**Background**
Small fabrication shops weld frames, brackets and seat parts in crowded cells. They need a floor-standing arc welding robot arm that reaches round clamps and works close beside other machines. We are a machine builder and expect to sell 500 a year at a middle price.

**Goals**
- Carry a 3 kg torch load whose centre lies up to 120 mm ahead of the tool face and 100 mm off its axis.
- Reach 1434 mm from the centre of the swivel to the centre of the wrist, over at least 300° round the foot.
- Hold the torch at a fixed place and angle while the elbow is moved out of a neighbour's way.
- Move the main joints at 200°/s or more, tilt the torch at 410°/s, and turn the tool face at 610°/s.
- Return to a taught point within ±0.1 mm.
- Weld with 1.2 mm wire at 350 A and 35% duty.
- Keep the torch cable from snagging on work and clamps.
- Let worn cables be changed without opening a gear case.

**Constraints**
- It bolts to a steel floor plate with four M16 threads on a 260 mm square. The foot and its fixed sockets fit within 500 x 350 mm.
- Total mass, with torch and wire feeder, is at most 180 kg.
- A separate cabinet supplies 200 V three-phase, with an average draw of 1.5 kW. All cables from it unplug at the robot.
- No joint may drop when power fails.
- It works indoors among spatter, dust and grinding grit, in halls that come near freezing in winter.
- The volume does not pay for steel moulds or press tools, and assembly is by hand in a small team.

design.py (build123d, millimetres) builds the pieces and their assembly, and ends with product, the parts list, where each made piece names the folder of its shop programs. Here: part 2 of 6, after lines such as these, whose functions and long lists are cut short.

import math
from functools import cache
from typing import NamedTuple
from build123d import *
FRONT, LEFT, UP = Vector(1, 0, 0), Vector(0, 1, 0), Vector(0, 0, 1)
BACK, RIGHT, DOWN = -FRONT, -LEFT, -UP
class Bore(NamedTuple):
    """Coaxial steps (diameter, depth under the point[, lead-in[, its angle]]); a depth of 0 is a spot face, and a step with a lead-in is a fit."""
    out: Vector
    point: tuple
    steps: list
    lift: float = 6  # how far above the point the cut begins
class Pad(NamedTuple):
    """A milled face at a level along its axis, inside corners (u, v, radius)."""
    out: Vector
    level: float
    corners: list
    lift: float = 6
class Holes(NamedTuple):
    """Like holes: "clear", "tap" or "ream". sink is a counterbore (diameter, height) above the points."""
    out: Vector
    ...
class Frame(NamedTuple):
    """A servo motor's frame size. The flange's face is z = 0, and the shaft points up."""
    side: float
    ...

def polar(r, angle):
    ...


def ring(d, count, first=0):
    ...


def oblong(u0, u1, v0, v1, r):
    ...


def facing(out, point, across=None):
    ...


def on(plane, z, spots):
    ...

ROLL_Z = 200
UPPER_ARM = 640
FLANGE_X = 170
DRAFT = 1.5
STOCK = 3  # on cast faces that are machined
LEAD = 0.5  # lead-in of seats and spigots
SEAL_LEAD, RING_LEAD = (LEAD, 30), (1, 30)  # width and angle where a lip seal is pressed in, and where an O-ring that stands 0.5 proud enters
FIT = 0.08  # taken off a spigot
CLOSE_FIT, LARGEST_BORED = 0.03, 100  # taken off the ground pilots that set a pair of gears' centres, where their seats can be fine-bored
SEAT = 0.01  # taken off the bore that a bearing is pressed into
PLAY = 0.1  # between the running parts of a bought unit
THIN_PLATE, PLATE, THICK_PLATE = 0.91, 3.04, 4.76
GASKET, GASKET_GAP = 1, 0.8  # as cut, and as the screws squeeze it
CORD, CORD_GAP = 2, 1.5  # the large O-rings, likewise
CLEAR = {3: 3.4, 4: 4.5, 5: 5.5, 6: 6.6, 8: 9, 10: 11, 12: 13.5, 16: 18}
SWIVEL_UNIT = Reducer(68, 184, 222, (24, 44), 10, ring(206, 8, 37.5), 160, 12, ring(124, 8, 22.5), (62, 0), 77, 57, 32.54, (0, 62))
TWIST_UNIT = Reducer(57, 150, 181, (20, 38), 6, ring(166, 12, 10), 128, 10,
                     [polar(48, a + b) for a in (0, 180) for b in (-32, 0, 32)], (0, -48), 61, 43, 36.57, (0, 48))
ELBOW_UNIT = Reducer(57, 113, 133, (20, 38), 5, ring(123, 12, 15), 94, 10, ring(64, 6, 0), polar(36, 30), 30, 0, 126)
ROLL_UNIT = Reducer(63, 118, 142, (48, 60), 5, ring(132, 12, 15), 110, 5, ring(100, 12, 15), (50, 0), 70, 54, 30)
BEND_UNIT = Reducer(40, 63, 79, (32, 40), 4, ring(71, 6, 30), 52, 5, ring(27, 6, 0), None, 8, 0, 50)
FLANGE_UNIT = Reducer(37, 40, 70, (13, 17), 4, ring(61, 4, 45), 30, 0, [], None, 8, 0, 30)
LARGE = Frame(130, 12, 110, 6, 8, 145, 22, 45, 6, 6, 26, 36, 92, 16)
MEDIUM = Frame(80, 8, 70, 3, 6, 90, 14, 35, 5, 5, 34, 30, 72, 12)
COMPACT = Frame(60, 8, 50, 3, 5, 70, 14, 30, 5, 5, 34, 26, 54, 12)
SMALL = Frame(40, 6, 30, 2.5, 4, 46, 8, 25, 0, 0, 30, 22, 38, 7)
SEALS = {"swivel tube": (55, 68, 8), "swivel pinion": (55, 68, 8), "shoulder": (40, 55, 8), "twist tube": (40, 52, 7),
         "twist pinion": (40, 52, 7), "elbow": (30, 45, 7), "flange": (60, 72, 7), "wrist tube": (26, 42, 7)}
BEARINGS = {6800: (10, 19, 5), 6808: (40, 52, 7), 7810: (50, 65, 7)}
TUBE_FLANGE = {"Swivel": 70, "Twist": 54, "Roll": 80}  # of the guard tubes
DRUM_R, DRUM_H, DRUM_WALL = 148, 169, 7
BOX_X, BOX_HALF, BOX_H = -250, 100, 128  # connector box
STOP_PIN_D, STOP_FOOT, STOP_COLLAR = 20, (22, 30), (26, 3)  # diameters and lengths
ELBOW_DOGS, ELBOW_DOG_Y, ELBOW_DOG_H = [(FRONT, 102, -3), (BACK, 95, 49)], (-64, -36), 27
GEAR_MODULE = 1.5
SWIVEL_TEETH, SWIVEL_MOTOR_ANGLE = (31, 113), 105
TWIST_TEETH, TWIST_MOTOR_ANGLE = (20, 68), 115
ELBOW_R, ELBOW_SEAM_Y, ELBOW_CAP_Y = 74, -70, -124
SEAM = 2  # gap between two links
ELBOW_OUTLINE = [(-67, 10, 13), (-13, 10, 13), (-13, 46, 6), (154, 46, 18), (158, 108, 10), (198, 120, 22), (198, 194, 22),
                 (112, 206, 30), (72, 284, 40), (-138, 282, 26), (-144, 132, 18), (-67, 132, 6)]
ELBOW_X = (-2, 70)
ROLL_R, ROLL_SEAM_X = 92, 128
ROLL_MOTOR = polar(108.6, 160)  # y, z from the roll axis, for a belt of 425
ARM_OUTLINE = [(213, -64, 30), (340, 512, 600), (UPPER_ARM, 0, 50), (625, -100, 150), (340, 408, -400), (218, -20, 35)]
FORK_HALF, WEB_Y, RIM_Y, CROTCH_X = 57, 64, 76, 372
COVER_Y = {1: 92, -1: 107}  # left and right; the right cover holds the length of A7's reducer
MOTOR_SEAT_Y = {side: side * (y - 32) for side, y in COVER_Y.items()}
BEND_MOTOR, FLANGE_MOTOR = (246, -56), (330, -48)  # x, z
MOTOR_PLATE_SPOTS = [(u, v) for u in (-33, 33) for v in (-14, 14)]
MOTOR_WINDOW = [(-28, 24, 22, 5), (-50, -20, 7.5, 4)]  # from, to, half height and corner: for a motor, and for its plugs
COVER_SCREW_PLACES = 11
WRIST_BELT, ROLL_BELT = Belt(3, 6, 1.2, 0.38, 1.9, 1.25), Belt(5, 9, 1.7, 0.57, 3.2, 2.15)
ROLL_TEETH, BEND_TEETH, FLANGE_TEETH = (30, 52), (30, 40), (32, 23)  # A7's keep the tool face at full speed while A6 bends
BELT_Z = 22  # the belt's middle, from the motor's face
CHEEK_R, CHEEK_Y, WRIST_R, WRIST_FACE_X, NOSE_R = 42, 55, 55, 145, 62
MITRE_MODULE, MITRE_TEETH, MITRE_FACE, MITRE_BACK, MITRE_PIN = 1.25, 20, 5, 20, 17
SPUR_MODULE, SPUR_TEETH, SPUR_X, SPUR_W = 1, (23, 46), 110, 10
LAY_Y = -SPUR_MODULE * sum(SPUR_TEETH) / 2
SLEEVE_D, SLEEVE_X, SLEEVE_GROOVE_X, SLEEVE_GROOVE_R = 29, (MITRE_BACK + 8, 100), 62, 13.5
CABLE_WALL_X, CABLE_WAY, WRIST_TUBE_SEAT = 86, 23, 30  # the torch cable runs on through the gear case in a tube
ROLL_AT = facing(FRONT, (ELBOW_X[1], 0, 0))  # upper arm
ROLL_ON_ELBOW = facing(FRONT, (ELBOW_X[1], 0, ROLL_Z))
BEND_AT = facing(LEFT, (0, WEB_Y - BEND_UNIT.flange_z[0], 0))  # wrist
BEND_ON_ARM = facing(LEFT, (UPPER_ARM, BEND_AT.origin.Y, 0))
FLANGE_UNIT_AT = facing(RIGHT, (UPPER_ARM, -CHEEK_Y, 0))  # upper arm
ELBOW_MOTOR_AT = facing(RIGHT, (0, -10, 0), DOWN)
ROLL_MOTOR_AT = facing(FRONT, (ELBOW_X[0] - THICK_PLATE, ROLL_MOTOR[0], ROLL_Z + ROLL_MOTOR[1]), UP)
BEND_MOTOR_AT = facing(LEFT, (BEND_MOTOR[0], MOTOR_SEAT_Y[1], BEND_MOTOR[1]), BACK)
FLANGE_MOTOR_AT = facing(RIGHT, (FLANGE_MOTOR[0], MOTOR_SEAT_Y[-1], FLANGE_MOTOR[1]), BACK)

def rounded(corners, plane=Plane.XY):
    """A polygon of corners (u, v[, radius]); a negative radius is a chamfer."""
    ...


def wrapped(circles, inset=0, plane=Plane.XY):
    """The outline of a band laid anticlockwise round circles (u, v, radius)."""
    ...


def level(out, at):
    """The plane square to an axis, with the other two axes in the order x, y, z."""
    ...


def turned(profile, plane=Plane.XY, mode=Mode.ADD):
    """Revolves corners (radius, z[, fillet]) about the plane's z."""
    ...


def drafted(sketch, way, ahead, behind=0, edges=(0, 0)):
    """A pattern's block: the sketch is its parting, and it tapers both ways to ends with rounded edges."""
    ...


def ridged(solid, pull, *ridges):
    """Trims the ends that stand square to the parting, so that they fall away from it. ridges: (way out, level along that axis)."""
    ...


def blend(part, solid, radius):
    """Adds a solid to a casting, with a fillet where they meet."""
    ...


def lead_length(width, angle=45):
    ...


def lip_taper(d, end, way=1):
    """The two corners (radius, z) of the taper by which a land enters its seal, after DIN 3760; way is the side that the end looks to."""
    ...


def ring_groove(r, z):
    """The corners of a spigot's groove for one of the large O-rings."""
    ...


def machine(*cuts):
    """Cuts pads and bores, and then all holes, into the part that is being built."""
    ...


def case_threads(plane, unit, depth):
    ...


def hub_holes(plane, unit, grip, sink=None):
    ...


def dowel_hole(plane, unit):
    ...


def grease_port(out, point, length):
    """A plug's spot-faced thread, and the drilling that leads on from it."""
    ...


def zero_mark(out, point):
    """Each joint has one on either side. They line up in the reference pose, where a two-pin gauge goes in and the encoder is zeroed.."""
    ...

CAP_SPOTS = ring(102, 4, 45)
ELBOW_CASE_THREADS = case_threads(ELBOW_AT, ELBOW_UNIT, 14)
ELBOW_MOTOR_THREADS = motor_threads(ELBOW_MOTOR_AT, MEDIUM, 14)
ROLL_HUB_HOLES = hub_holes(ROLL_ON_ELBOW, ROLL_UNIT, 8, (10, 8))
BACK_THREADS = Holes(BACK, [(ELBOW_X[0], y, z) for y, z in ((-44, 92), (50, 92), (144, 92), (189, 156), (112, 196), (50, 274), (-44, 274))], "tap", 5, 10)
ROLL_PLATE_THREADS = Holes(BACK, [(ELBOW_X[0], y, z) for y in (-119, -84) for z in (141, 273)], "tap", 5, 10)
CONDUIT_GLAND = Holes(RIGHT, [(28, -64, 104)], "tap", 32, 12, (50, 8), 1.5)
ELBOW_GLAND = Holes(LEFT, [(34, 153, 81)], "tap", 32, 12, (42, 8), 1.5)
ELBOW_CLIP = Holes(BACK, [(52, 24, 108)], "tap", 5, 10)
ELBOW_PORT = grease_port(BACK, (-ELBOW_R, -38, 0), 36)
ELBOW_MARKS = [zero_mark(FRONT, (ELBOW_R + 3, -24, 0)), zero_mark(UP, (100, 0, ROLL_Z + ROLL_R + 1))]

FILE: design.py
ELBOW_MOUTH = [(-50, 100, 8), (140, 100, 8), (143, 120, 16), (181, 132, 8), (181, 178, 8), (101, 188, 40), (61, 266, 24), (-57, 265, 8), (-57, 150, 20)]
ELBOW_CUTS = {
    "back face": Pad(BACK, ELBOW_X[0], oblong(-160, 215, 82, 305, 10)),
    "pulley window": Bore(BACK, (ELBOW_X[0], ROLL_MOTOR[0], ROLL_Z + ROLL_MOTOR[1]), [(53, 11)], 1),
    "cover threads": BACK_THREADS,
    "motor plate threads": ROLL_PLATE_THREADS,
    "roll unit screws": ROLL_HUB_HOLES,
    "clip thread": ELBOW_CLIP,
    "fill plug": ELBOW_PORT[0],
    "fill way": ELBOW_PORT[1],
    "roll unit seat": Bore(FRONT, (ROLL_SEAM_X, 0, ROLL_Z), [(196, 0), (173, 20), (160, 55), (ROLL_UNIT.hub_d, 58, LEAD), (86, 74)]),
    "roll unit dowel": dowel_hole(ROLL_ON_ELBOW, ROLL_UNIT),
    "case seat": Bore(RIGHT, (0, ELBOW_SEAM_Y, 0), [(160, 0), (ELBOW_UNIT.case_d, 20, *RING_LEAD), (92, 36)]),
    "case threads": ELBOW_CASE_THREADS,
    "conduit gland": CONDUIT_GLAND,
    "motor face": Pad(LEFT, ELBOW_MOTOR_AT.origin.Y, oblong(-100, 100, -100, 43, 20)),
    "motor seat": Bore(LEFT, ELBOW_MOTOR_AT.origin, [(MEDIUM.pilot_d, 6, 0), (45, 17, *SEAL_LEAD), (36, 28)]),
    "motor threads": ELBOW_MOTOR_THREADS,
    "gate face": Pad(LEFT, 195, oblong(-20, 90, 110, 204, 10)),
    "motor gland": ELBOW_GLAND,
}


@cache
def elbow_outside():
    with BuildPart() as elbow:
        add(drafted(rounded(ELBOW_OUTLINE, Plane.YZ), FRONT, ELBOW_X[1], STOCK - ELBOW_X[0], (10, 0)))
        turned([(0, 0), (ROLL_R + 3, 0), (ROLL_R, ROLL_SEAM_X + STOCK), (0, ROLL_SEAM_X + STOCK)], facing(FRONT, (0, 0, ROLL_Z), UP))
        fillet(elbow.edges(Select.NEW), 6)
        drum = turned([(0, 4), (ELBOW_R + 3, 4, -8), (ELBOW_R + 3, 78), (0, 78)], facing(RIGHT, (0, 0, 0), UP), Mode.PRIVATE)
        add(ridged(drum, FRONT, (LEFT, ELBOW_MOTOR_AT.origin.Y + 4), (RIGHT, ELBOW_SEAM_Y - 4)))
        for side, reach, z in ELBOW_DOGS:
            blend(elbow, drafted(rounded(oblong(*ELBOW_DOG_Y, z, z + ELBOW_DOG_H, 6), Plane.YZ), side, reach, edges=(2, 0)), 3)
    return elbow.part


@cache
def elbow_room():
    """Belt case and junction box in one, open to the back but for the roll motor's wall."""
    inside = [(-57, 84, 6), (-4, 84, 6), (-2, 55, 6), (145, 55, 10), (149, 115, 16), (189, 127, 14), (189, 186, 14),
              (106, 198, 36), (66, 275, 32), (-129, 273, 18), (-135, 141, 10), (-57, 141, 12)]
    with BuildPart() as room:
        extrude(rounded(inside, Plane.YZ.offset(14)), 48)
        fillet(room.faces().sort_by(Axis.X)[-1].edges(), 4)
        extrude(rounded(ELBOW_MOUTH, Plane.YZ.offset(-15)), 30)
        extrude(rounded([(-131, 151, 10), (-40, 151, 4), (-40, 264, 4), (-129, 266, 22)], Plane.YZ.offset(6)), 9)
        turned([(0, 58), (66, 58), (72, 64), (0, 64)], facing(FRONT, (0, 0, ROLL_Z)), Mode.SUBTRACT)
        turned([(0, -14), (22, -14), (20, 0), (0, 0)], facing(BACK, ELBOW_CLIP.points[0]), Mode.SUBTRACT)
    return room.part


def make_elbow():
    with BuildPart() as elbow:
        add(elbow_outside())
        add(elbow_room(), mode=Mode.SUBTRACT)
        machine(*ELBOW_CUTS.values(), *ELBOW_MARKS)
    return elbow.part


# ------------------------------------------------------------------ upper arm and its side covers

ROLL_CASE_THREADS = case_threads(ROLL_AT, ROLL_UNIT, 14.5)
COVER_SPOTS = [tuple(wrapped(ARM_OUTLINE, 5).outer_wire() @ ((k + 0.3) / COVER_SCREW_PLACES))[:2] for k in range(COVER_SCREW_PLACES)]
COVER_THREADS = {side: Holes(LEFT * side, [(x, side * RIM_Y, z) for x, z in COVER_SPOTS], "tap", 4, 9) for side in (1, -1)}
BEND_CASE_THREADS = Holes(LEFT, on(BEND_ON_ARM, BEND_UNIT.flange_z[0], BEND_UNIT.case_spots), "tap", 4, 9)
TRUNNION_THREADS = Holes(RIGHT, on(FLANGE_UNIT_AT, WEB_Y - CHEEK_Y, FLANGE_UNIT.case_spots), "tap", 4, 9)
BEND_PLATE_THREADS = Holes(LEFT, on(BEND_MOTOR_AT, 0, MOTOR_PLATE_SPOTS), "tap", 4, 12)
FLANGE_PLATE_THREADS = Holes(RIGHT, on(FLANGE_MOTOR_AT, 0, MOTOR_PLATE_SPOTS), "tap", 4, 12)
TRUNNION_D, NECK_END_X = 50, 212
BRIDGE, BRIDGE_D = (166, -25), 8  # x, z of the bar that the wrist motors' cables are tied to
ARM_HOLDS = [Holes(LEFT * side, [(x, side * (WEB_Y + 2), z) for x, z in ((222, -7), (340, -11), (400, -58), (480, -6), (575, -30), (590, 18))],
                   "clear", CLEAR[6], 18) for side in (1, -1)]  # for the fixture; plugs shut them afterwards
ARM_MARKS = [zero_mark(UP, (139, 0, 103)), zero_mark(UP, (UPPER_ARM, -62, 50.5))]
ARM_CUTS = {
    "bend unit seat": Bore(LEFT, (UPPER_ARM, WEB_Y, 0), [(81, 0), (BEND_UNIT.case_d, 9, LEAD)], 16),
    "left rim": Pad(LEFT, RIM_Y, oblong(170, 705, -110, 66, 10)),
    "bend motor seat": Pad(LEFT, MOTOR_SEAT_Y[1], oblong(BEND_MOTOR[0] - 43, BEND_MOTOR[0] + 43, BEND_MOTOR[1] - 24, BEND_MOTOR[1] + 24, 14), 17),
    "left cover threads": COVER_THREADS[1],
    "bend unit threads": BEND_CASE_THREADS,
    "bend plate threads": BEND_PLATE_THREADS,
    "trunnion seat": Bore(RIGHT, (UPPER_ARM, -WEB_Y, 0), [(74, 0), (TRUNNION_D, 9, LEAD)], 16),
    "right rim": Pad(RIGHT, -RIM_Y, oblong(170, 705, -110, 66, 10)),
    "flange motor seat": Pad(RIGHT, MOTOR_SEAT_Y[-1], oblong(FLANGE_MOTOR[0] - 50, FLANGE_MOTOR[0] + 50, FLANGE_MOTOR[1] - 26, FLANGE_MOTOR[1] + 32, 14), 2),
    "right cover threads": COVER_THREADS[-1],
    "trunnion threads": TRUNNION_THREADS,
    "flange plate threads": FLANGE_PLATE_THREADS,
    "roll unit seat": Bore(BACK, (ROLL_SEAM_X + SEAM, 0, 0), [(212, 0), (ROLL_UNIT.case_d, 3.5, LEAD), (TUBE_FLANGE["Roll"], 6 + CORD_GAP, LEAD), (44, 24)]),
    "roll unit threads": ROLL_CASE_THREADS,
}


@cache
def arm_outside():
    x = ROLL_SEAM_X + SEAM
    with BuildPart() as arm:
        add(drafted(wrapped(ARM_OUTLINE, -2, Plane.XZ), LEFT, RIM_Y + 2, RIM_Y + 2))
        heel = [(140, -66, 14), (215, -93, 30), (260, -80, 14), (260, 0, 14), (140, 10, 14)]
        blend(arm, drafted(rounded(heel, Plane.XZ), LEFT, 62, 62, (10, 10)), 4)
        neck = turned([(0, x - 8), (ROLL_R - 1, x - 8), (ROLL_R - 1, 151, 5), (64, 154, 14), (55, 186, 40), (38, NECK_END_X + 2), (0, NECK_END_X + 4)],
                      facing(FRONT, (0, 0, 0), DOWN), Mode.PRIVATE)
        add(ridged(neck, LEFT, (BACK, x - 4)))
        add(drafted(rounded(oblong(x - 3, 149, 80, 103, 3), Plane.XZ), LEFT, 16, 16, (2, 2)))  # lug for the roll axis's zero mark
    return arm.part


@cache
def arm_rooms():
    """The fork with the torch cable's trough, the motor room, and the belt cases left and right."""
    with BuildPart() as fork:
        extrude(rounded(oblong(CROTCH_X, 780, -FORK_HALF, FORK_HALF, 36)), 120, both=True)
        extrude(rounded(oblong(-FORK_HALF, FORK_HALF, -16, 120, 16), Plane.YZ.offset(NECK_END_X)), 240)
    with BuildPart() as room:
        motors = [(160, -23, 5), (160, -58, 10), (208, -85, 20), (300, -83, 20), (364, -78, 8), (364, -23, 8)]
        extrude(rounded(motors, Plane.XZ), 50, both=True)
        turned([(0, 120), (19, 120), (19, 150), (48, 150, 8), (47, 183, 20), (34, 205, 4), (19, 205), (19, 225), (0, 225)], facing(FRONT, (0, 0, 0), UP))
        for (x, z), long_motor in ((BEND_MOTOR, True), (FLANGE_MOTOR, False)):
            window, notch = (rounded(oblong(x + u0, x + u1, z - v, z + v, r), Plane.XZ) for u0, u1, v, r in MOTOR_WINDOW)
            extrude(window, 70, both=True)
            extrude(notch, 70, dir=RIGHT, both=long_motor)
        for u0, u1, v, r in MOTOR_WINDOW:  # on through the raised seat of A7's motor
            extrude(rounded(oblong(-u1, -u0, -v, v, r), FLANGE_MOTOR_AT), 8, both=True)
        turned([(0, -20), (BRIDGE_D / 2, -20), (BRIDGE_D / 2, 48, 3), (0, 48)], facing(FRONT, (BRIDGE[0], 0, BRIDGE[1]), UP), Mode.SUBTRACT)
    left, right = (drafted(wrapped(ARM_OUTLINE, 9, level(LEFT, side * (RIM_Y + 8))), RIGHT * side, RIM_Y + 6 - WEB_Y, edges=(3, 0)) for side in (1, -1))
    with BuildPart() as right_case:
        x, z = FLANGE_MOTOR
        add(right)
        add(drafted(rounded(oblong(x - 44, x + 44, z - 38, z + 28, 6), level(RIGHT, -WEB_Y)), RIGHT, RIM_Y + 4 - WEB_Y), mode=Mode.SUBTRACT)
    return fork.part, room.part, left, right_case.part


def make_arm():
    with BuildPart() as arm:
        add(arm_outside())
        for room in arm_rooms():
            add(room, mode=Mode.SUBTRACT)
        machine(*ARM_CUTS.values(), *ARM_HOLDS, *ARM_MARKS)
    return arm.part


def cover_cuts(side):
    face, floor, motor = RIM_Y + GASKET_GAP, side * (COVER_Y[side] - 3), BEND_MOTOR if side > 0 else FLANGE_MOTOR
    return {"joint face": Pad(RIGHT * side, side * face, oblong(170, 705, -110, 66, 10)),
            "pulley room": Bore(RIGHT * side, (UPPER_ARM, floor, 0), [(50, 0)], 3),
            "motor pulley room": Bore(RIGHT * side, (motor[0], floor, motor[1]), [(40, 0)], 3),
            "screw notches": Holes(LEFT * side, [(x, side * (face + 7.5), z) for x, z in COVER_SPOTS], "clear", CLEAR[4], 9, (11, COVER_Y[side] - face - 6))}


COVER_PARTING, COVER_WALL = RIM_Y - 1, 4.6


@cache
def cover_block(side, inset=0, wall=0, edge=5):
    return drafted(wrapped(ARM_OUTLINE, inset, level(LEFT, side * COVER_PARTING)), LEFT * side, COVER_Y[side] - COVER_PARTING - wall, edges=(edge, 0))


def cover_room(side):
    return cover_block(side, 12, COVER_WALL, 3)


def make_side_cover(side):
    """side: 1 the left cover, -1 the deeper one on the right."""
    with BuildPart() as cover:
        add(cover_block(side))
        add(cover_room(side), mode=Mode.SUBTRACT)
        machine(*cover_cuts(side).values())
    return cover.part


# ------------------------------------------------------------------ wrist body

NOSE_SPOTS, NOSE_SPIGOT = ring(113, 6, 30), 100
NOSE_THREADS = Holes(FRONT, [(WRIST_FACE_X, u, v) for u, v in NOSE_SPOTS], "tap", 4, 9)
BEND_HUB_HOLES = hub_holes(BEND_AT, BEND_UNIT, 6)
SLEEVE_THREAD = Holes(DOWN, [(SLEEVE_GROOVE_X, LAY_Y, -SLEEVE_GROOVE_R - 8)], "tap", 5, 10, (6.5, 36))
END_CAP_D, END_CAP_Y = 37, -14
# Grease goes in at the spur gears, through the lay shaft's open bearings, and out at the mitre gears
WRIST_PORTS = [grease_port(DOWN, (118, 0, -54.5), 8), grease_port(DOWN, (0, -40, -41), 24)]
WRIST_MARK = zero_mark(UP, (0, -44, CHEEK_R + 1))
WRIST_CUTS = {
    "left cheek": Pad(LEFT, CHEEK_Y, oblong(-60, 118, -62, 62, 10)),
    "bend unit seat": Bore(LEFT, (0, CHEEK_Y, 0), [(66, 20), (BEND_UNIT.hub_d, 23, LEAD)]),
    "right cheek": Pad(RIGHT, -CHEEK_Y, oblong(-60, 118, -62, 62, 10)),
    "bearing seat": Bore(RIGHT, (0, -CHEEK_Y, 0), [(58, 0), (BEARINGS[6808][1] - 2 * SEAT, 7, LEAD), (47, 8), (END_CAP_D, 81)]),
    "bend unit screws": BEND_HUB_HOLES,
    "gear case": Bore(FRONT, (WRIST_FACE_X, 0, 0),
                      [(134, 0), (NOSE_SPIGOT, 9, *RING_LEAD), (99, WRIST_FACE_X - SLEEVE_X[1]), (WRIST_TUBE_SEAT, 63, *RING_LEAD)]),
    "sleeve bore": Bore(FRONT, (SLEEVE_X[1], LAY_Y, 0), [(SLEEVE_D, SLEEVE_X[1] - SLEEVE_X[0], 0), (27.5, 94)], 1),
    "nose threads": NOSE_THREADS,
    "set screw spot face": Bore(DOWN, (SLEEVE_GROOVE_X, LAY_Y, -48), [(16, 0)], 8),
    "sleeve set screw": SLEEVE_THREAD,
    "fill plug": WRIST_PORTS[0][0],
    "drain plug": WRIST_PORTS[1][0],
    "drain way": WRIST_PORTS[1][1],
}


@cache
def wrist_outside():
    face, lean = WRIST_FACE_X, 70 * math.tan(math.radians(DRAFT))
    with BuildPart() as wrist:
        turned([(0, -60), (71, -60), (71, 10, 200), (WRIST_R, 108, 60), (WRIST_R + 0.5, face - 15, 3), (NOSE_R, face - 13, 2), (NOSE_R, face + 2),
                (0, face + 4)], facing(FRONT, (0, 0, 0)))
        extrude(wrapped([(0, 0, CHEEK_R), (200, 0, 76)], plane=Plane.XZ), 80, both=True, mode=Mode.INTERSECT)
        for side in (1, -1):
            cheek = [(side * (CHEEK_Y + 2.5), 0), (side * (CHEEK_Y + 2.5 - lean), 70), (side * 90, 70), (side * 90, -70), (side * (CHEEK_Y + 2.5 - lean), -70)]
            extrude(rounded(cheek, Plane.YZ), 120, both=True, mode=Mode.SUBTRACT)
    return wrist.part


@cache
def wrist_gap():
    """The way for the torch cable, between the reducer's cheek and the mitre gears' case."""
    with BuildPart() as gap:
        extrude(rounded([(-70, -30), (CABLE_WALL_X, -30, 22), (CABLE_WALL_X, 30, 22), (52, 30, 12), (38, 24, 12), (-70, 24)]), 80, both=True)
        turned([(0, -END_CAP_Y), (25, -END_CAP_Y, 3), (27, 40), (0, 40)], facing(RIGHT, (0, 0, 0)), Mode.SUBTRACT)
        turned([(0, 6), (19, 6), (19, 100), (0, 100)], facing(FRONT, (0, LAY_Y, 0), RIGHT), Mode.SUBTRACT)
    return gap.part


def make_wrist():
    with BuildPart() as wrist:
        add(wrist_outside())
        add(wrist_gap(), mode=Mode.SUBTRACT)
        machine(*WRIST_CUTS.values(), WRIST_MARK)
    return wrist.part


# ------------------------------------------------------------------ gears and pulleys

# Each gear's teeth are thinned by its backlash. The gears ahead of A1 and A3 need room for run-out and centre error: their centres
# may close by 0.2, and the play of the pilots takes half of that at most.
# A7's two meshes follow their reducer, and springs hold both of them shut.
INPUT_BACKLASH, SPUR_BACKLASH, MITRE_BACKLASH = 0.075, 0.05, 0.03
KEYWAY_DEPTH = {6: 2.8, 5: 2.3}
PULLEY_HUB_D, PULLEY_HUB_Z, PULLEY_RIM = 17, 12.5, 2


class Pinion(NamedTuple):
    """A motor's pinion; its teeth pass clear of the seal's lip, and a taper leads that on to the hub."""
    frame: Frame
    teeth: int
    hub_d: float
    hub_end: float
    teeth_z: tuple
    recess_d: float


SWIVEL_PINION = Pinion(LARGE, SWIVEL_TEETH[0], SEALS["swivel pinion"][0], 23.5, (37, 55), 33)
TWIST_PINION = Pinion(MEDIUM, TWIST_TEETH[0], SEALS["twist pinion"][0], 18, (33.5, 45), 21.5)
SWIVEL_WHEEL = (SWIVEL_UNIT, SWIVEL_TEETH[1], 16)
TWIST_WHEEL = (TWIST_UNIT, TWIST_TEETH[1], 12)


def gap_flank(module, teeth, addendum, dedendum, backlash):
    """Points (radius, angle in radians) up one side of a gap between 20 degree involute teeth."""
    pitch_r = module * teeth / 2
    base_r, root_r = pitch_r * math.cos(math.radians(20)), pitch_r - dedendum

    def involute(r):
        return math.tan(a := math.acos(min(base_r / r, 1))) - a

    half = (math.pi * module / 4 + backlash / 2) / pitch_r - involute(pitch_r)
    return [(r := root_r + (addendum + dedendum) * k / 7, half + involute(r)) for k in range(8)]


def gap_face(side, plane=Plane.XY):
    """A tooth gap about the x axis, from the points of its upper side."""
    upper, lower = [Vector(u, v) for u, v in side], [Vector(u, -v) for u, v in side]
    return plane * Face(Wire([Edge.make_spline(lower), Edge.make_line(lower[-1], upper[-1]),
                              Edge.make_spline(upper[::-1]), Edge.make_line(upper[0], lower[0])]))


def cut_teeth(module, teeth, z0, z1, backlash):
    """Spur teeth, the first on +x."""
    side = [polar(r, math.degrees(a)) for r, a in gap_flank(module, teeth, 1.3 * module, 1.25 * module, backlash)]
    gap = extrude(gap_face(side, Plane.XY.offset(z0)), z1 - z0, dir=UP, mode=Mode.PRIVATE)
    with PolarLocations(0, teeth, 180 / teeth):
        add(gap, mode=Mode.SUBTRACT)


def tip_r(module, teeth):
    return module * (teeth + 2) / 2


def keyway(frame, length):
    return extrude(rounded(oblong(0, frame.shaft_d / 2 + KEYWAY_DEPTH[frame.key], -frame.key / 2, frame.key / 2, 0)), length, mode=Mode.SUBTRACT)


def pinion_profile(p):
    bore, start, floor = p.frame.shaft_d / 2, p.frame.pilot_h + 1, p.frame.shaft_l + 1
    tip, (z0, z1) = tip_r(GEAR_MODULE, p.teeth), p.teeth_z
    neck = tip - 2.5 * GEAR_MODULE
    return [(bore, start, -LEAD), (p.hub_d / 2, start, -LEAD), *lip_taper(p.hub_d, p.hub_end), (neck, p.hub_end), (neck, z0), (tip, z0),
            (tip, z1, -1), (p.recess_d / 2, z1), (p.recess_d / 2, floor), (bore, floor)]


def make_pinion(p):
    with BuildPart() as pinion:
        turned(pinion_profile(p))
        cut_teeth(GEAR_MODULE, p.teeth, *p.teeth_z, INPUT_BACKLASH)
        keyway(p.frame, p.teeth_z[1])
    return pinion.part


def sleeve_spots(unit):
    """The screws in the end of a hollow unit's input sleeve."""
    return ring((unit.input_d + unit.bore) / 2 + 2, *((4, 45) if unit is ROLL_UNIT else (6, 0)))


def wheel_profile(unit, teeth, width):
    bore, tip = unit.bore / 2 + 1.5, tip_r(GEAR_MODULE, teeth)
    return [(bore, 0, -LEAD), (tip, 0, -LEAD), (tip, width, -1), (tip - 10, width), (tip - 10, 7, 1), (bore, 7)]


def wheel_holes(unit):
    return Holes(UP, on(Plane.XY, 7, sleeve_spots(unit)), "clear", CLEAR[4], 8)


def make_wheel(unit, teeth, width):
    with BuildPart() as wheel:
        turned(wheel_profile(unit, teeth, width))
        cut_teeth(GEAR_MODULE, teeth, 0, width, INPUT_BACKLASH)
        machine(wheel_holes(unit))
    return wheel.part


# The mitre gears are bought as a lapped pair; the cones' apex is the origin
MITRE_CONE = MITRE_MODULE * MITRE_TEETH / math.sqrt(2)
MITRE_TIP, MITRE_ROOT, MITRE_HUB_D, LAY_D, PIN_D = MITRE_MODULE, 1.2 * MITRE_MODULE, 20, 10, 3
MITRE_PIN_HOLE = Holes(LEFT, [(0, MITRE_HUB_D / 2, MITRE_PIN)], "clear", PIN_D, MITRE_HUB_D + 1)
LAY_PIN_HOLE = Holes(LEFT, [(0, LAY_D / 2, MITRE_PIN)], "clear", PIN_D, LAY_D + 1)


def mitre_profile():
    def cone(height, share=1):
        return (MITRE_CONE + height) * share / math.sqrt(2), (MITRE_CONE - height) * share / math.sqrt(2)

    toe = 1 - MITRE_FACE / MITRE_CONE
    front, back = cone(MITRE_TIP, toe), cone(-MITRE_ROOT - 0.5)
    return [(LAY_D / 2, front[1]), front, cone(MITRE_TIP), back, (MITRE_HUB_D / 2, back[1]), (MITRE_HUB_D / 2, MITRE_BACK, -0.3), (LAY_D / 2, MITRE_BACK, -0.3)]


def mitre_flank():
    """One side of a gap on the back cone: height over the pitch cone, half width."""
    virtual = MITRE_TEETH * math.sqrt(2)
    return [(r * math.cos(a) - MITRE_CONE, r * math.sin(a)) for r, a in gap_flank(MITRE_MODULE, virtual, MITRE_TIP + 0.4, MITRE_ROOT, MITRE_BACKLASH)]


def make_mitre_gear():
    along, across = Vector(1, 0, 1).normalized(), Vector(1, 0, -1).normalized()
    with BuildPart() as gear:
        turned(mitre_profile())
        ends = [gap_face([(h * s, w * s) for h, w in mitre_flank()], Plane(along * MITRE_CONE * s, across, along)) for s in (0.5, 1.1)]
        gap = loft(ends, ruled=True, mode=Mode.PRIVATE)
        with PolarLocations(0, MITRE_TEETH):
            add(gap, mode=Mode.SUBTRACT)
        machine(MITRE_PIN_HOLE)
    return gear.part


# The lay shaft floats in its bearings (g6). Disc springs push its mitre gear home with 125 N; the peak torque pushes back with 108 N.
LAY_SEAT_D, LAY_SHOULDER = LAY_D - 0.01, SLEEVE_X[1] + 0.5
DISC_SPRING, DISC_COUNT = (10.2, 20, 0.5), 8  # EN 16983 C 20, in series: 9.2 free, 8 fitted
LAY_SHAFT = [(0, 11), (LAY_SEAT_D / 2, 11, -LEAD), (LAY_SEAT_D / 2, LAY_SHOULDER), (6.25, LAY_SHOULDER), (6.25, SPUR_X),
             (tip_r(SPUR_MODULE, SPUR_TEETH[0]), SPUR_X), (tip_r(SPUR_MODULE, SPUR_TEETH[0]), SPUR_X + SPUR_W, -LEAD), (0, SPUR_X + SPUR_W)]


def make_lay_shaft():
    with BuildPart() as shaft:
        turned(LAY_SHAFT)
        cut_teeth(SPUR_MODULE, SPUR_TEETH[0], SPUR_X, SPUR_X + SPUR_W, SPUR_BACKLASH)
        machine(LAY_PIN_HOLE)
    return shaft.part


# Tool face: a 60 pilot, six M4 on a 51 circle and a 4 pin hole
TOOL_PILOT, TOOL_CIRCLE = SEALS["flange"][0], 51
TOOL_SPOTS, TOOL_PIN = ring(TOOL_CIRCLE, 6, 30), (TOOL_CIRCLE / 2, 0)
PAIR_X = (140, 154)  # the flange shaft's two bearings, back to back; the nut closes their preload
SHAFT_THREAD, SHAFT_THREAD_X = (50, 1.5), (131, 138)
TOOL_THREADS = Holes(UP, on(Plane.XY, FLANGE_X, TOOL_SPOTS), "tap", 4, 8)
TOOL_PIN_HOLE = Holes(UP, on(Plane.XY, FLANGE_X, [TOOL_PIN]), "ream", 4, 5)
# The wheel is split. A C-spring draws a pin in its loose half toward one in its fixed half with 160 N, so that the two
# close on the pinion's teeth with 3 N m, more than the rated load moment. The fixed pin is a solid dowel, and the loose half turns
# freely round it.
SCISSOR_X, SCISSOR_HUB_D, SCISSOR_HUB_X, CIRCLIP_X, CIRCLIP = SPUR_X + 4, 32, 102.5, 104.1, (30.3, 40.5, 1.5)
SCISSOR_R, SCISSOR_WIRE, SCISSOR_FREE = 18.9, 4, 13.5
SCISSOR_ANGLES = (0, 3 * 360 / SPUR_TEETH[1])  # each pin stands under a tooth
SCISSOR_PINS = [polar(SCISSOR_R, a) for a in SCISSOR_ANGLES]
SCISSOR_START = SCISSOR_ANGLES[1] + math.degrees(math.asin(PIN_D / 2 / SCISSOR_R))

SCISSOR_ARC, SCISSOR_SPRING_X = 360 + SCISSOR_ANGLES[1] - 2 * SCISSOR_START, SPUR_X - PLAY - SCISSOR_WIRE / 2
FIXED_PIN_HOLE = Holes(DOWN, on(Plane.XY, SCISSOR_X, SCISSOR_PINS[:1]), "ream", PIN_D, 4)
# A setting pin through both halves holds their teeth in line against the spring while the nose goes home. It is drawn out from the
# tool side, and the seal that is pressed in next closes its hole.
TUBE_SEAL_X, SETTING_D, SETTING_SPOT = 143, 2.5, [polar(SCISSOR_R, 180)]
SETTING_HOLE = Holes(DOWN, on(Plane.XY, SCISSOR_X, SETTING_SPOT), "clear", SETTING_D, TUBE_SEAL_X - SCISSOR_X + 0.5)
SCISSOR_HOLES = {"way for the fixed pin": Holes(DOWN, on(Plane.XY, SPUR_X, SCISSOR_PINS[:1]), "clear", 3.7, 5),
                 "pin hole": Holes(DOWN, on(Plane.XY, SPUR_X, SCISSOR_PINS[1:]), "clear", PIN_D, 5),
                 "setting hole": Holes(DOWN, on(Plane.XY, SPUR_X, SETTING_SPOT), "clear", SETTING_D, 5)}
WHEEL_R, HUB_R = tip_r(SPUR_MODULE, SPUR_TEETH[1]), (SCISSOR_HUB_D - 0.04) / 2
SHAFT_BORE_R, TUBE_SEAL_R, PILOT_X = SEALS["wrist tube"][0] / 2 + 0.5, SEALS["wrist tube"][1] / 2, FLANGE_X - 4
FLANGE_TAPER = lip_taper(TOOL_PILOT, PAIR_X[1] + 0.5, -1)
SCISSOR_GEAR = [(SCISSOR_HUB_D / 2, SPUR_X, -0.3), (WHEEL_R, SPUR_X, -LEAD), (WHEEL_R, SCISSOR_X), (SCISSOR_HUB_D / 2, SCISSOR_X, -0.3)]
FLANGE_SHAFT = [(SHAFT_BORE_R, SCISSOR_HUB_X, -LEAD), (HUB_R, SCISSOR_HUB_X, -0.3), (HUB_R, CIRCLIP_X), (CIRCLIP[0] / 2, CIRCLIP_X),
                (CIRCLIP[0] / 2, CIRCLIP_X + 1.6), (HUB_R, CIRCLIP_X + 1.6), (HUB_R, SCISSOR_X), (WHEEL_R, SCISSOR_X), (WHEEL_R, SPUR_X + SPUR_W),
                (21.3, SPUR_X + SPUR_W), (21.3, SHAFT_THREAD_X[0]), (25, SHAFT_THREAD_X[0], -1), (25, PAIR_X[0] - 2.65),
                (23.8, PAIR_X[0] - 2.65), (23.8, PAIR_X[0] + 0.5), (25, PAIR_X[0] + 0.5), (25, PAIR_X[1]), (27, PAIR_X[1]), (27, PAIR_X[1] + 0.5),
                *FLANGE_TAPER, (TOOL_PILOT / 2, PILOT_X), ((TOOL_PILOT - FIT) / 2, PILOT_X), ((TOOL_PILOT - FIT) / 2, FLANGE_X, -LEAD),
                (TUBE_SEAL_R + LEAD, FLANGE_X), (TUBE_SEAL_R, FLANGE_X - lead_length(*SEAL_LEAD)), (TUBE_SEAL_R, TUBE_SEAL_X), (SHAFT_BORE_R, TUBE_SEAL_X)]


def make_flange_shaft():
    with BuildPart() as shaft:
        turned(FLANGE_SHAFT)
        cut_teeth(SPUR_MODULE, SPUR_TEETH[1], SCISSOR_X, SPUR_X + SPUR_W, SPUR_BACKLASH)
        machine(TOOL_THREADS, TOOL_PIN_HOLE, FIXED_PIN_HOLE, SETTING_HOLE)
    return shaft.part


def make_scissor_gear():
    with BuildPart() as gear:
        turned(SCISSOR_GEAR)
        cut_teeth(SPUR_MODULE, SPUR_TEETH[1], SPUR_X, SCISSOR_X, SPUR_BACKLASH)
        machine(*SCISSOR_HOLES.values())
    return gear.part


def make_scissor_spring():
    with BuildPart() as spring:
        with BuildSketch(Plane.XZ.rotated((0, 0, SCISSOR_START))):
            with Locations((SCISSOR_R, SCISSOR_SPRING_X)):
                Circle(SCISSOR_WIRE / 2)
        revolve(axis=Axis.Z, revolution_arc=SCISSOR_ARC)
    return spring.part


def cut_grooves(belt, teeth):
    """The round-bottomed grooves of an HTD pulley."""
    z0, z1 = belt.toothed_z
    with BuildSketch(Plane.XY.offset(z0)) as grooves:
        with PolarLocations(belt.pulley_r(teeth) - belt.groove_depth + belt.groove_d, teeth):
            SlotOverall(2 * belt.groove_d, belt.groove_d)
    extrude(grooves.sketch, z1 - z0, mode=Mode.SUBTRACT)


def ring_seat_r(teeth):
    return math.floor(WRIST_BELT.pulley_r(teeth) - 3)


def pulley_thread(teeth, hub=True):
    """For the set screw: in the hub, or in a groove of the pulley that has none."""
    r, z = (PULLEY_HUB_D / 2, 15) if hub else (WRIST_BELT.pulley_r(teeth), BELT_Z)
    return Holes(FRONT, [(r, 0, z)], "tap", 3, round(r - 2.5))


def pulley_profile(teeth, hub=True, staked=True):
    """The long belts run between two flanges on both pulleys. One is turned on; the other is a ring, and a lip is rolled over it."""
    r, seat, bore, (z0, z1) = WRIST_BELT.pulley_r(teeth), ring_seat_r(teeth), SMALL.shaft_d / 2, WRIST_BELT.toothed_z
    face = z1 + THIN_PLATE
    back = [(bore, PULLEY_HUB_Z, -0.3), (PULLEY_HUB_D / 2, PULLEY_HUB_Z), (PULLEY_HUB_D / 2, z0 - 1)] if hub else [(bore, z0 - 1, -0.3)]
    lip = [(seat, face), (seat + 0.6, face), (seat + 0.6, face + 0.5), (seat - 1, face + 0.5)] if staked else [(seat, face + 0.8), (seat - 1, face + 0.8)]
    return [*back, (r + PULLEY_RIM, z0 - 1), (r + PULLEY_RIM, z0), (r, z0), (r, z1), (seat, z1), *lip, (seat - 1, face), (bore, face)]


def make_pulley(teeth, hub=True, staked=True):
    with BuildPart() as pulley:
        turned(pulley_profile(teeth, hub, staked))
        cut_grooves(WRIST_BELT, teeth)
        machine(pulley_thread(teeth, hub))
    return pulley.part


def make_pulley_ring(teeth):
    """Flat, without the usual flare"""
    return make_ring(2 * ring_seat_r(teeth) + 0.2, 2 * (WRIST_BELT.pulley_r(teeth) + PULLEY_RIM), THIN_PLATE)


ROLL_INPUT_Z = -12  # end of the roll unit's input sleeve, which stands out through the hub
ROLL_PULLEY_END = ROLL_AT.origin.X + ROLL_INPUT_Z - ROLL_MOTOR_AT.origin.X
ROLL_PULLEY_HOLES = Holes(DOWN, on(Plane.XY, ROLL_BELT.toothed_z[0], sleeve_spots(ROLL_UNIT)), "clear", CLEAR[4], 48)


def roll_pulley_profile():
    r, bore, (z0, z1) = ROLL_BELT.pulley_r(ROLL_TEETH[1]), ROLL_UNIT.bore / 2 + 1.5, ROLL_BELT.toothed_z
    return [(bore, z0), (r, z0), (r, z1), (r + 2, z1), (r + 2, z1 + 1.5), (37, z1 + 1.5), (37, ROLL_PULLEY_END, -LEAD), (bore, ROLL_PULLEY_END, -0.3)]


def make_roll_pulley():
    with BuildPart() as pulley:
        turned(roll_pulley_profile())
        cut_grooves(ROLL_BELT, ROLL_TEETH[1])
        machine(ROLL_PULLEY_HOLES)
    return pulley.part


def roll_motor_pulley_profile():
    """Keyed, and drawn against the shaft's shoulder by an end screw."""
    r, hub, bore, (z0, z1) = ROLL_BELT.pulley_r(ROLL_TEETH[0]), 14, COMPACT.shaft_d / 2, ROLL_BELT.toothed_z
    start, end = COMPACT.pilot_h + 1, COMPACT.shaft_l + 1
    return [(bore, start, -LEAD), (hub, start), (hub, z0 - 1), (r + 2, z0 - 1), (r + 2, z0), (r, z0), (r, z1), (hub, z1), (hub, end), (bore, end)]


def make_roll_motor_pulley():
    with BuildPart() as pulley:
        turned(roll_motor_pulley_profile())
        cut_grooves(ROLL_BELT, ROLL_TEETH[0])
        keyway(COMPACT, COMPACT.shaft_l + 1)
    return pulley.part


def make_belt(belt, motor, teeth, driven_centre):
    """The belt's back, in its motor's frame; its teeth are left off."""
    centre = motor.to_local_coords(Vector(driven_centre))
    pulleys = [(0, 0, belt.pulley_r(teeth[0])), (centre.X, centre.Y, belt.pulley_r(teeth[1]))]
    with BuildPart() as band:
        extrude(wrapped(pulleys, -belt.back, Plane.XY.offset(BELT_Z)), belt.width / 2, both=True)
        extrude(wrapped(pulleys, 0, Plane.XY.offset(BELT_Z)), belt.width / 2, both=True, mode=Mode.SUBTRACT)
    return band.part


# ------------------------------------------------------------------ turned pieces

# Acetal shrinks out of a press fit in the cold, so the large bushes also snap into their tubes.
BARB, BARB_Z = 0.3, (6.2, 7, 8)  # height over the tube's bore; catch, end of the crest and foot of the ramp, from the collar
BARB_GROOVE, BARB_GROOVE_Z = 0.4, (6, 9.15)  # depth, and walls from the tube's end


def barb_groove(r, end, way=1):
    """The corners of the groove that a bush's barb snaps into; way is the side that the tube's end looks to."""
    near, far = (end - way * z for z in BARB_GROOVE_Z)
    return [(r, near), (r + BARB_GROOVE, near), (r + BARB_GROOVE, far), (r, far)][::way]


def guard_tube_profile(d, bore, flange_d, length, sealed=True, foot_bush=True):
    """Keeps the cables off a fast sleeve."""
    flange, nose = (flange_d - FIT) / 2, lip_taper(d, length) if sealed else [(d / 2, length, -0.8)]
    grooves = barb_groove(bore / 2, length) + (barb_groove(bore / 2, TUBE_FOOT, -1) if foot_bush else [])
    return [*grooves, (bore / 2, TUBE_FOOT, -LEAD), (flange, TUBE_FOOT, -LEAD), (flange, -CORD_GAP), (d / 2, -CORD_GAP), *nose, (bore / 2, length, -LEAD)]


def tube_bush_profile(bore, seat_d, stem_l, collar_d, collar_l=6, edge=1, barbed=True):
    """A slippery, bell-mouthed liner that is pressed into a guard tube's end.."""
    stem, bell = (seat_d + FIT) / 2, (collar_d - bore) / 2 - 0.5
    crest = seat_d / 2 + BARB
    barb = [(stem, -BARB_Z[2]), (crest, -BARB_Z[1]), (crest, -BARB_Z[0]), (stem, -BARB_Z[0])] if barbed else []
    return [(bore / 2, -stem_l, edge), (stem, -stem_l, -LEAD), *barb, (stem, 0), (collar_d / 2, 0), (collar_d / 2, collar_l, 0.3), (bore / 2, collar_l, bell)]


TUBE_FOOT, TUBE_BORE = -3 - CORD_GAP, {"Swivel": 48, "Twist": 34, "Roll": 46}
SWIVEL_TUBE = guard_tube_profile(SEALS["swivel tube"][0], TUBE_BORE["Swivel"], TUBE_FLANGE["Swivel"], 100)
TWIST_TUBE = guard_tube_profile(SEALS["twist tube"][0], TUBE_BORE["Twist"], TUBE_FLANGE["Twist"], 85)
ROLL_TUBE = guard_tube_profile(52, TUBE_BORE["Roll"], TUBE_FLANGE["Roll"], 140, sealed=False, foot_bush=False)
SWIVEL_BUSH = tube_bush_profile(44, TUBE_BORE["Swivel"], 52, 51)
TWIST_BUSH = tube_bush_profile(30, TUBE_BORE["Twist"], 44.5, 36.8)
ROLL_BUSH = tube_bush_profile(40, TUBE_BORE["Roll"], 20, 52)

# The wrist's tube is pressed into the gear case's floor over an O-ring
WRIST_TUBE_RING, WRIST_TUBE_GROOVE, WRIST_TUBE_X = (27.5, 1.5), (89, 91.15), (CABLE_WALL_X, 154)
TUBE_SEAT_R, TUBE_LAND_R = (WRIST_TUBE_SEAT + 0.04) / 2, SEALS["wrist tube"][0] / 2
WRIST_TUBE = [(CABLE_WAY / 2, WRIST_TUBE_X[0], -LEAD), (TUBE_SEAT_R, WRIST_TUBE_X[0], -LEAD), (TUBE_SEAT_R, WRIST_TUBE_GROOVE[0]),
              (13.85, WRIST_TUBE_GROOVE[0]), (13.85, WRIST_TUBE_GROOVE[1]), (TUBE_SEAT_R, WRIST_TUBE_GROOVE[1]), (TUBE_SEAT_R, SLEEVE_X[1]),
              (18, SLEEVE_X[1]), (18, SLEEVE_X[1] + 1.8), (TUBE_LAND_R, SLEEVE_X[1] + 1.8), *lip_taper(2 * TUBE_LAND_R, WRIST_TUBE_X[1]),
              (CABLE_WAY / 2, WRIST_TUBE_X[1])]
WRIST_BUSH = tube_bush_profile(21, CABLE_WAY, 20, 27, 3, 0.3, barbed=False)  # the torch cable bends over it, and its power pin passes it

STOP_FOOT_R, STOP_PIN_H = (STOP_FOOT[0] + CLOSE_FIT) / 2, DRUM_H - BOX_H
STOP_PIN = [(0, -STOP_FOOT[1]), (STOP_FOOT_R, -STOP_FOOT[1], -1), (STOP_FOOT_R, 0), (STOP_COLLAR[0] / 2, 0), (STOP_COLLAR[0] / 2, STOP_COLLAR[1]),
            (STOP_PIN_D / 2, STOP_COLLAR[1], 2), (STOP_PIN_D / 2, STOP_PIN_H, -1), (0, STOP_PIN_H)]


def make_guard_tube(profile):
    with BuildPart() as tube:
        turned(profile)
    return tube.part


def make_tube_bush(profile):
    with BuildPart() as bush:
        turned(profile)
    return bush.part


def make_stop_pin():
    with BuildPart() as pin:
        turned(STOP_PIN)
    return pin.part


def make_pin_buffer():
    bore, rim, z = STOP_PIN_D / 2 - 0.25, STOP_COLLAR[0] / 2, STOP_COLLAR[1]
    with BuildPart() as buffer:
        turned([(bore, z, -2), (rim, z), (rim, STOP_PIN_H, -1), (bore, STOP_PIN_H)])
    return buffer.part


ELBOW_CAP = [(0, 13), (44, 13), (44, 0, -LEAD), (58, 0, -LEAD), (58, 17, 2), (0, 17)]
ELBOW_CAP_HOLES = Holes(UP, on(Plane.XY, 12, CAP_SPOTS), "clear", CLEAR[4], 13, (8, 5))
CAP_CLIP = Holes(UP, [(-51, 0, 17)], "tap", 5, 9)
CAP_PORT = Holes(UP, [(0, 0, 17)], "clear", 13, 5)  # over the elbow's drain plug


def make_elbow_cap():
    with BuildPart() as cap:
        turned(ELBOW_CAP)
        machine(ELBOW_CAP_HOLES, CAP_CLIP, CAP_PORT)
    return cap.part


NOSE_X = (WRIST_FACE_X + 14, 166)  # front of the nose's flange and of its boss
NOSE_BACK = PAIR_X[0] + 0.4  # the outer rings stand proud, so that the retainer bears on them
NOSE_SKIRT_X, NOSE_RING_X = WRIST_FACE_X - 8, WRIST_FACE_X - 4.5
NOSE = [(32.5, NOSE_BACK, -LEAD), (45, NOSE_BACK), (45, NOSE_SKIRT_X), ((NOSE_SPIGOT - FIT) / 2, NOSE_SKIRT_X, -LEAD),
        *ring_groove((NOSE_SPIGOT - FIT) / 2, NOSE_RING_X), ((NOSE_SPIGOT - FIT) / 2, WRIST_FACE_X), (NOSE_R, WRIST_FACE_X, -LEAD),
        (NOSE_R, NOSE_X[0], 1), (42, NOSE_X[0]), (42, NOSE_X[1], -LEAD), (36 + LEAD, NOSE_X[1]), (36, NOSE_X[1] - lead_length(*SEAL_LEAD)),
        (36, NOSE_X[1] - 7), (30.5, NOSE_X[1] - 7), (30.5, PAIR_X[1]), (32.5, PAIR_X[1])]
NOSE_HOLES = Holes(UP, on(Plane.XY, WRIST_FACE_X + 9, NOSE_SPOTS), "clear", CLEAR[4], 10, (8, 5))
NOSE_MARK = zero_mark(FRONT, (NOSE_R, 0, 152))
RETAINER_SPOTS = ring(77, 4, 45)
RETAINER_THREADS = Holes(DOWN, on(Plane.XY, NOSE_BACK, RETAINER_SPOTS), "tap", 4, 9)
RETAINER = [(30.5, PAIR_X[0] - 5), (44, PAIR_X[0] - 5, -LEAD), (44, PAIR_X[0]), (30.5, PAIR_X[0])]
RETAINER_HOLES = Holes(DOWN, on(Plane.XY, RETAINER[0][1], RETAINER_SPOTS), "clear", CLEAR[4], 6)
BEARING_NUT = [(SHAFT_THREAD[0] / 2, 126), (29.5, 126, -LEAD), (29.5, PAIR_X[0] - 2), (27.3, PAIR_X[0] - 2), (27.3, PAIR_X[0]),
               (SHAFT_THREAD[0] / 2, PAIR_X[0])]
SPANNER_HOLES = [Holes(out, [out * 29.5 + UP * 129.5], "clear", 4, 2.5) for out in (FRONT, LEFT, BACK, RIGHT)]


def make_wrist_nose():
    with BuildPart() as nose:
        turned(NOSE)
        machine(NOSE_HOLES, RETAINER_THREADS, NOSE_MARK)
    return nose.part


def make_bearing_retainer():
    with BuildPart() as retainer:
        turned(RETAINER)
        machine(RETAINER_HOLES)
    return retainer.part


def make_bearing_nut():
    with BuildPart() as nut:
        turned(BEARING_NUT)
        machine(*SPANNER_HOLES)
    return nut.part


# The trunnion carries the right cheek's bearing and the flange axis's gear unit; z as in that unit. An O-ring under the unit's flange
# keeps the grease out of the belt case.
TRUNNION_RECESS_R, TRUNNION_RECESS_Z = FLANGE_UNIT.case_d / 2 + 1.4 * CORD, FLANGE_UNIT.flange_z[0] - CORD_GAP
TRUNNION = [(17, -7), (20, -7, -LEAD), (20, 0), (21.8, 0), (21.8, 2), (TRUNNION_D / 2 - FIT / 2, 2, -LEAD), (TRUNNION_D / 2 - FIT / 2, WEB_Y - CHEEK_Y),
            (35, WEB_Y - CHEEK_Y), (35, FLANGE_UNIT.flange_z[0]), (TRUNNION_RECESS_R, FLANGE_UNIT.flange_z[0]), (TRUNNION_RECESS_R, TRUNNION_RECESS_Z),
            (FLANGE_UNIT.case_d / 2, TRUNNION_RECESS_Z, -0.3), (FLANGE_UNIT.case_d / 2, 3.8), (17, 3.8)]
TRUNNION_HOLES = Holes(UP, on(Plane.XY, FLANGE_UNIT.flange_z[0], FLANGE_UNIT.case_spots), "clear", CLEAR[4], 5)


def make_trunnion():
    with BuildPart() as trunnion:
        turned(TRUNNION)
        machine(TRUNNION_HOLES)
    return trunnion.part


def make_cover_gasket():
    with BuildPart() as gasket:
        with BuildSketch():
            add(wrapped(ARM_OUTLINE))
            add(wrapped(ARM_OUTLINE, 9), mode=Mode.SUBTRACT)
            pierce(COVER_SPOTS, CLEAR[4])
        extrude(amount=GASKET)
    return gasket.part


LAY_SEAT_R, SLEEVE_R = (BEARINGS[6800][1] - SEAT) / 2, (SLEEVE_D - CLOSE_FIT) / 2
SLEEVE_GROOVE = [(r, SLEEVE_GROOVE_X + x) for r, x in ((SLEEVE_R, -2.6), (SLEEVE_GROOVE_R, -2.6), (SLEEVE_GROOVE_R, 2.6), (SLEEVE_R, 2.6))]  # for the set screw
LAY_SLEEVE = [(LAY_SEAT_R, SLEEVE_X[0], -0.3), (SLEEVE_R, SLEEVE_X[0], -0.3), *SLEEVE_GROOVE, (SLEEVE_R, SLEEVE_X[1], -0.3),
              (LAY_SEAT_R, SLEEVE_X[1], -0.3), (LAY_SEAT_R, SLEEVE_X[1] - 5), (8.25, SLEEVE_X[1] - 5), (8.25, SLEEVE_X[0] + 5),
              (LAY_SEAT_R, SLEEVE_X[0] + 5)]  # it is pushed home on its bore's shoulder


def make_lay_sleeve():
    with BuildPart() as sleeve:
        turned(LAY_SLEEVE)
    return sleeve.part


def make_disc_springs():
    bore, rim, t = DISC_SPRING[0] / 2, DISC_SPRING[1] / 2, DISC_SPRING[2]
    h = (SLEEVE_X[0] - MITRE_BACK) / DISC_COUNT
    pairs = [MITRE_BACK + k * h for k in range(0, DISC_COUNT, 2)]
    outside = [p for z in pairs for p in ((rim, z + h - t), (rim, z + h + t), (bore + 0.8, z + 2 * h))]
    inside = [p for z in pairs for p in ((bore, z + t), (rim - 0.8, z + h), (bore, z + 2 * h - t))]
    with BuildPart() as stack:
        turned([(bore, MITRE_BACK), (bore + 0.8, MITRE_BACK), *outside, (bore, SLEEVE_X[0]), *inside[::-1]])
    return stack.part


# ------------------------------------------------------------------ torch; z runs from the tool face

SENSOR_Z, SENSOR_SPOTS = (22, 88), ring(83, 4, 45)
NECK_START, NECK_STRAIGHT, NECK_RADIUS, NECK_ANGLE, NECK_END = 181, 22, 120, 35, 110
NECK_BORE, CONDUCTOR_D, INSULATION_D, NECK_D = 6, 13, 15, 17
TORCH_FLANGE = [(13, 0, -1), (TOOL_PILOT / 2, 0), (TOOL_PILOT / 2, -3, -LEAD), (44, -3), (44, -8), (55, -8, -1), (55, 16, 3), (50, SENSOR_Z[0], 2),
                (30, SENSOR_Z[0], -LEAD), (30, 10), (13, 10, -1)]
TORCH_FLANGE_HOLES = Holes(UP, on(Plane.XY, 10, TOOL_SPOTS), "clear", CLEAR[4], 11)
TORCH_PIN_HOLE = Holes(DOWN, on(Plane.XY, 0, [TOOL_PIN]), "ream", 4, 5.5)
SENSOR_THREADS = Holes(UP, on(Plane.XY, SENSOR_Z[0], SENSOR_SPOTS), "tap", 5, 12)
TORCH_MARK = zero_mark(FRONT, (55, 0, 4))
# The torch rides on the sensor's sprung mount, 3 clear of its housing. The socket is bolted flat on the mount's live core.
MOUNT_GAP, SOCKET_END, SOCKET_THREAD, SOCKET_THREAD_Z = 3, 176, (27, 1.5), (176, 142)
STEM_D, STEM_Z, STEM_GROOVE, STEM_RING = 20, 76, (79, 81.15), (17.5, 1.5)
STEM_R, SOCKET_R = (STEM_D - FIT) / 2, SOCKET_THREAD[0] / 2
MOUNT_THREADS = Holes(UP, on(Plane.XY, SENSOR_Z[1], ring(36, 4, 45)), "tap", 4, 11)
SOCKET_HOLES = Holes(DOWN, MOUNT_THREADS.points, "clear", CLEAR[4], 8)
# The neck's nut draws its cone into the socket, which carries the current and centres it
CONE, PLUG_Z, PLUG_GROOVE, PLUG_RING = [(5.5, SOCKET_END - 12), (7.5, SOCKET_END)], 155, (158, 160.2), (8.5, 1.5)
NECK_KEY = Holes(UP, [(10, 0, SOCKET_END)], "ream", 2.5, 4)
NECK_SOCKET = [(3.5, STEM_Z), (STEM_R, STEM_Z, -1), (STEM_R, STEM_GROOVE[0]), (8.85, STEM_GROOVE[0]), (8.85, STEM_GROOVE[1]), (STEM_R, STEM_GROOVE[1]),
               (STEM_R, SENSOR_Z[1]), (22, SENSOR_Z[1]), (22, 95, -LEAD), (SOCKET_R, 95), (SOCKET_R, SOCKET_END, -1), *CONE[::-1],
               (CONE[0][0], PLUG_Z - 1), (3.5, PLUG_Z - 1)]
NECK_NUT = [(SOCKET_R, 160.5), (23, 160.5, -1), (23, 181, 4), (16, 189, 1), (NECK_D / 2 + 0.2, 189), (NECK_D / 2 + 0.2, NECK_START), (SOCKET_R, NECK_START)]
# The body is only a shroud; its spigot keeps the ring off the live socket.
TORCH_RING = [(25.1, SENSOR_Z[1]), (41, SENSOR_Z[1], -1), (41, 93, -1), (25.1, 93)]
BODY_THREAD_Z = (160, 146)
TORCH_BODY = [(22.5, SENSOR_Z[1] + 0.3), (25, SENSOR_Z[1] + 0.3, -LEAD), (25, 93), (40, 93, -1), (40, 116, 6), (22, BODY_THREAD_Z[0], 1),
              (SOCKET_R, BODY_THREAD_Z[0]), (SOCKET_R, BODY_THREAD_Z[1]), (17, BODY_THREAD_Z[1]), (22.5, 132)]
# The torch cable comes with a rotary union at its front end, whose body is screwed into the sensor until its sealed nose bears on the core.
# The spindle is swaged on the cable and free of the wrist, so neither A5 nor A7 twists it. At the rear end is a power pin, which passes
# every bore on the way from the tool face to the feeder.
UNION_THREAD, UNION_THREAD_Z, UNION_Z, UNION_NOSE_D = (30, 1.5), (31, 19), (11, 50), 27
CABLE_END_D, FERRULE_Z, POWER_PIN, PIN_GRIP_L, PIN_GROOVE_Z = 20, -10, (14, 22), 28, -7
SENSOR_SOCKET = (22, 0, SENSOR_Z[0] - 3)
# These are measured from the neck's end. The insulator's skirt laps the neck's dead jacket, so nothing live lies bare.
HOLDER_THREAD, HOLDER_THREAD_Z = (10, 1), (-10, -2)  # diameter and pitch, from and to
HOLDER_SEAT_Z = (-3.5, -12)  # the neck's thread; its plain mouth takes the holder's run-out
INSULATOR_THREAD, INSULATOR_THREAD_Z, NOZZLE_THREAD, NOZZLE_THREAD_Z = (12, 1), (38, 11), (16, 1), (5, 35)  # likewise
TIP_Z = (54, 78)
TIP_HOLDER = [(2.5, -10), (5, -10, -LEAD), (5, 0), (CONDUCTOR_D / 2, 0), (CONDUCTOR_D / 2, 6), (6, 6), (6, INSULATOR_THREAD_Z[0]),
              (5, INSULATOR_THREAD_Z[0] + 1), (5, TIP_Z[0], -LEAD), (3, TIP_Z[0]), (3, 44), (2.5, 44)]
GAS_HOLES = Holes(FRONT, [(5, 0, 41.5)], "clear", 2, 11)
NOZZLE_INSULATOR = [(NECK_D / 2 + 0.1, -10), (10, -10, -LEAD), (10, NOZZLE_THREAD_Z[0]), (8, NOZZLE_THREAD_Z[0]), (8, 25), (7.3, 25),
                    (7.3, INSULATOR_THREAD_Z[0]), (6, INSULATOR_THREAD_Z[0]), (6, 26), (6.1, 26), (6.1, 7), (6.6, 7), (6.6, 0), (NECK_D / 2 + 0.1, 0)]
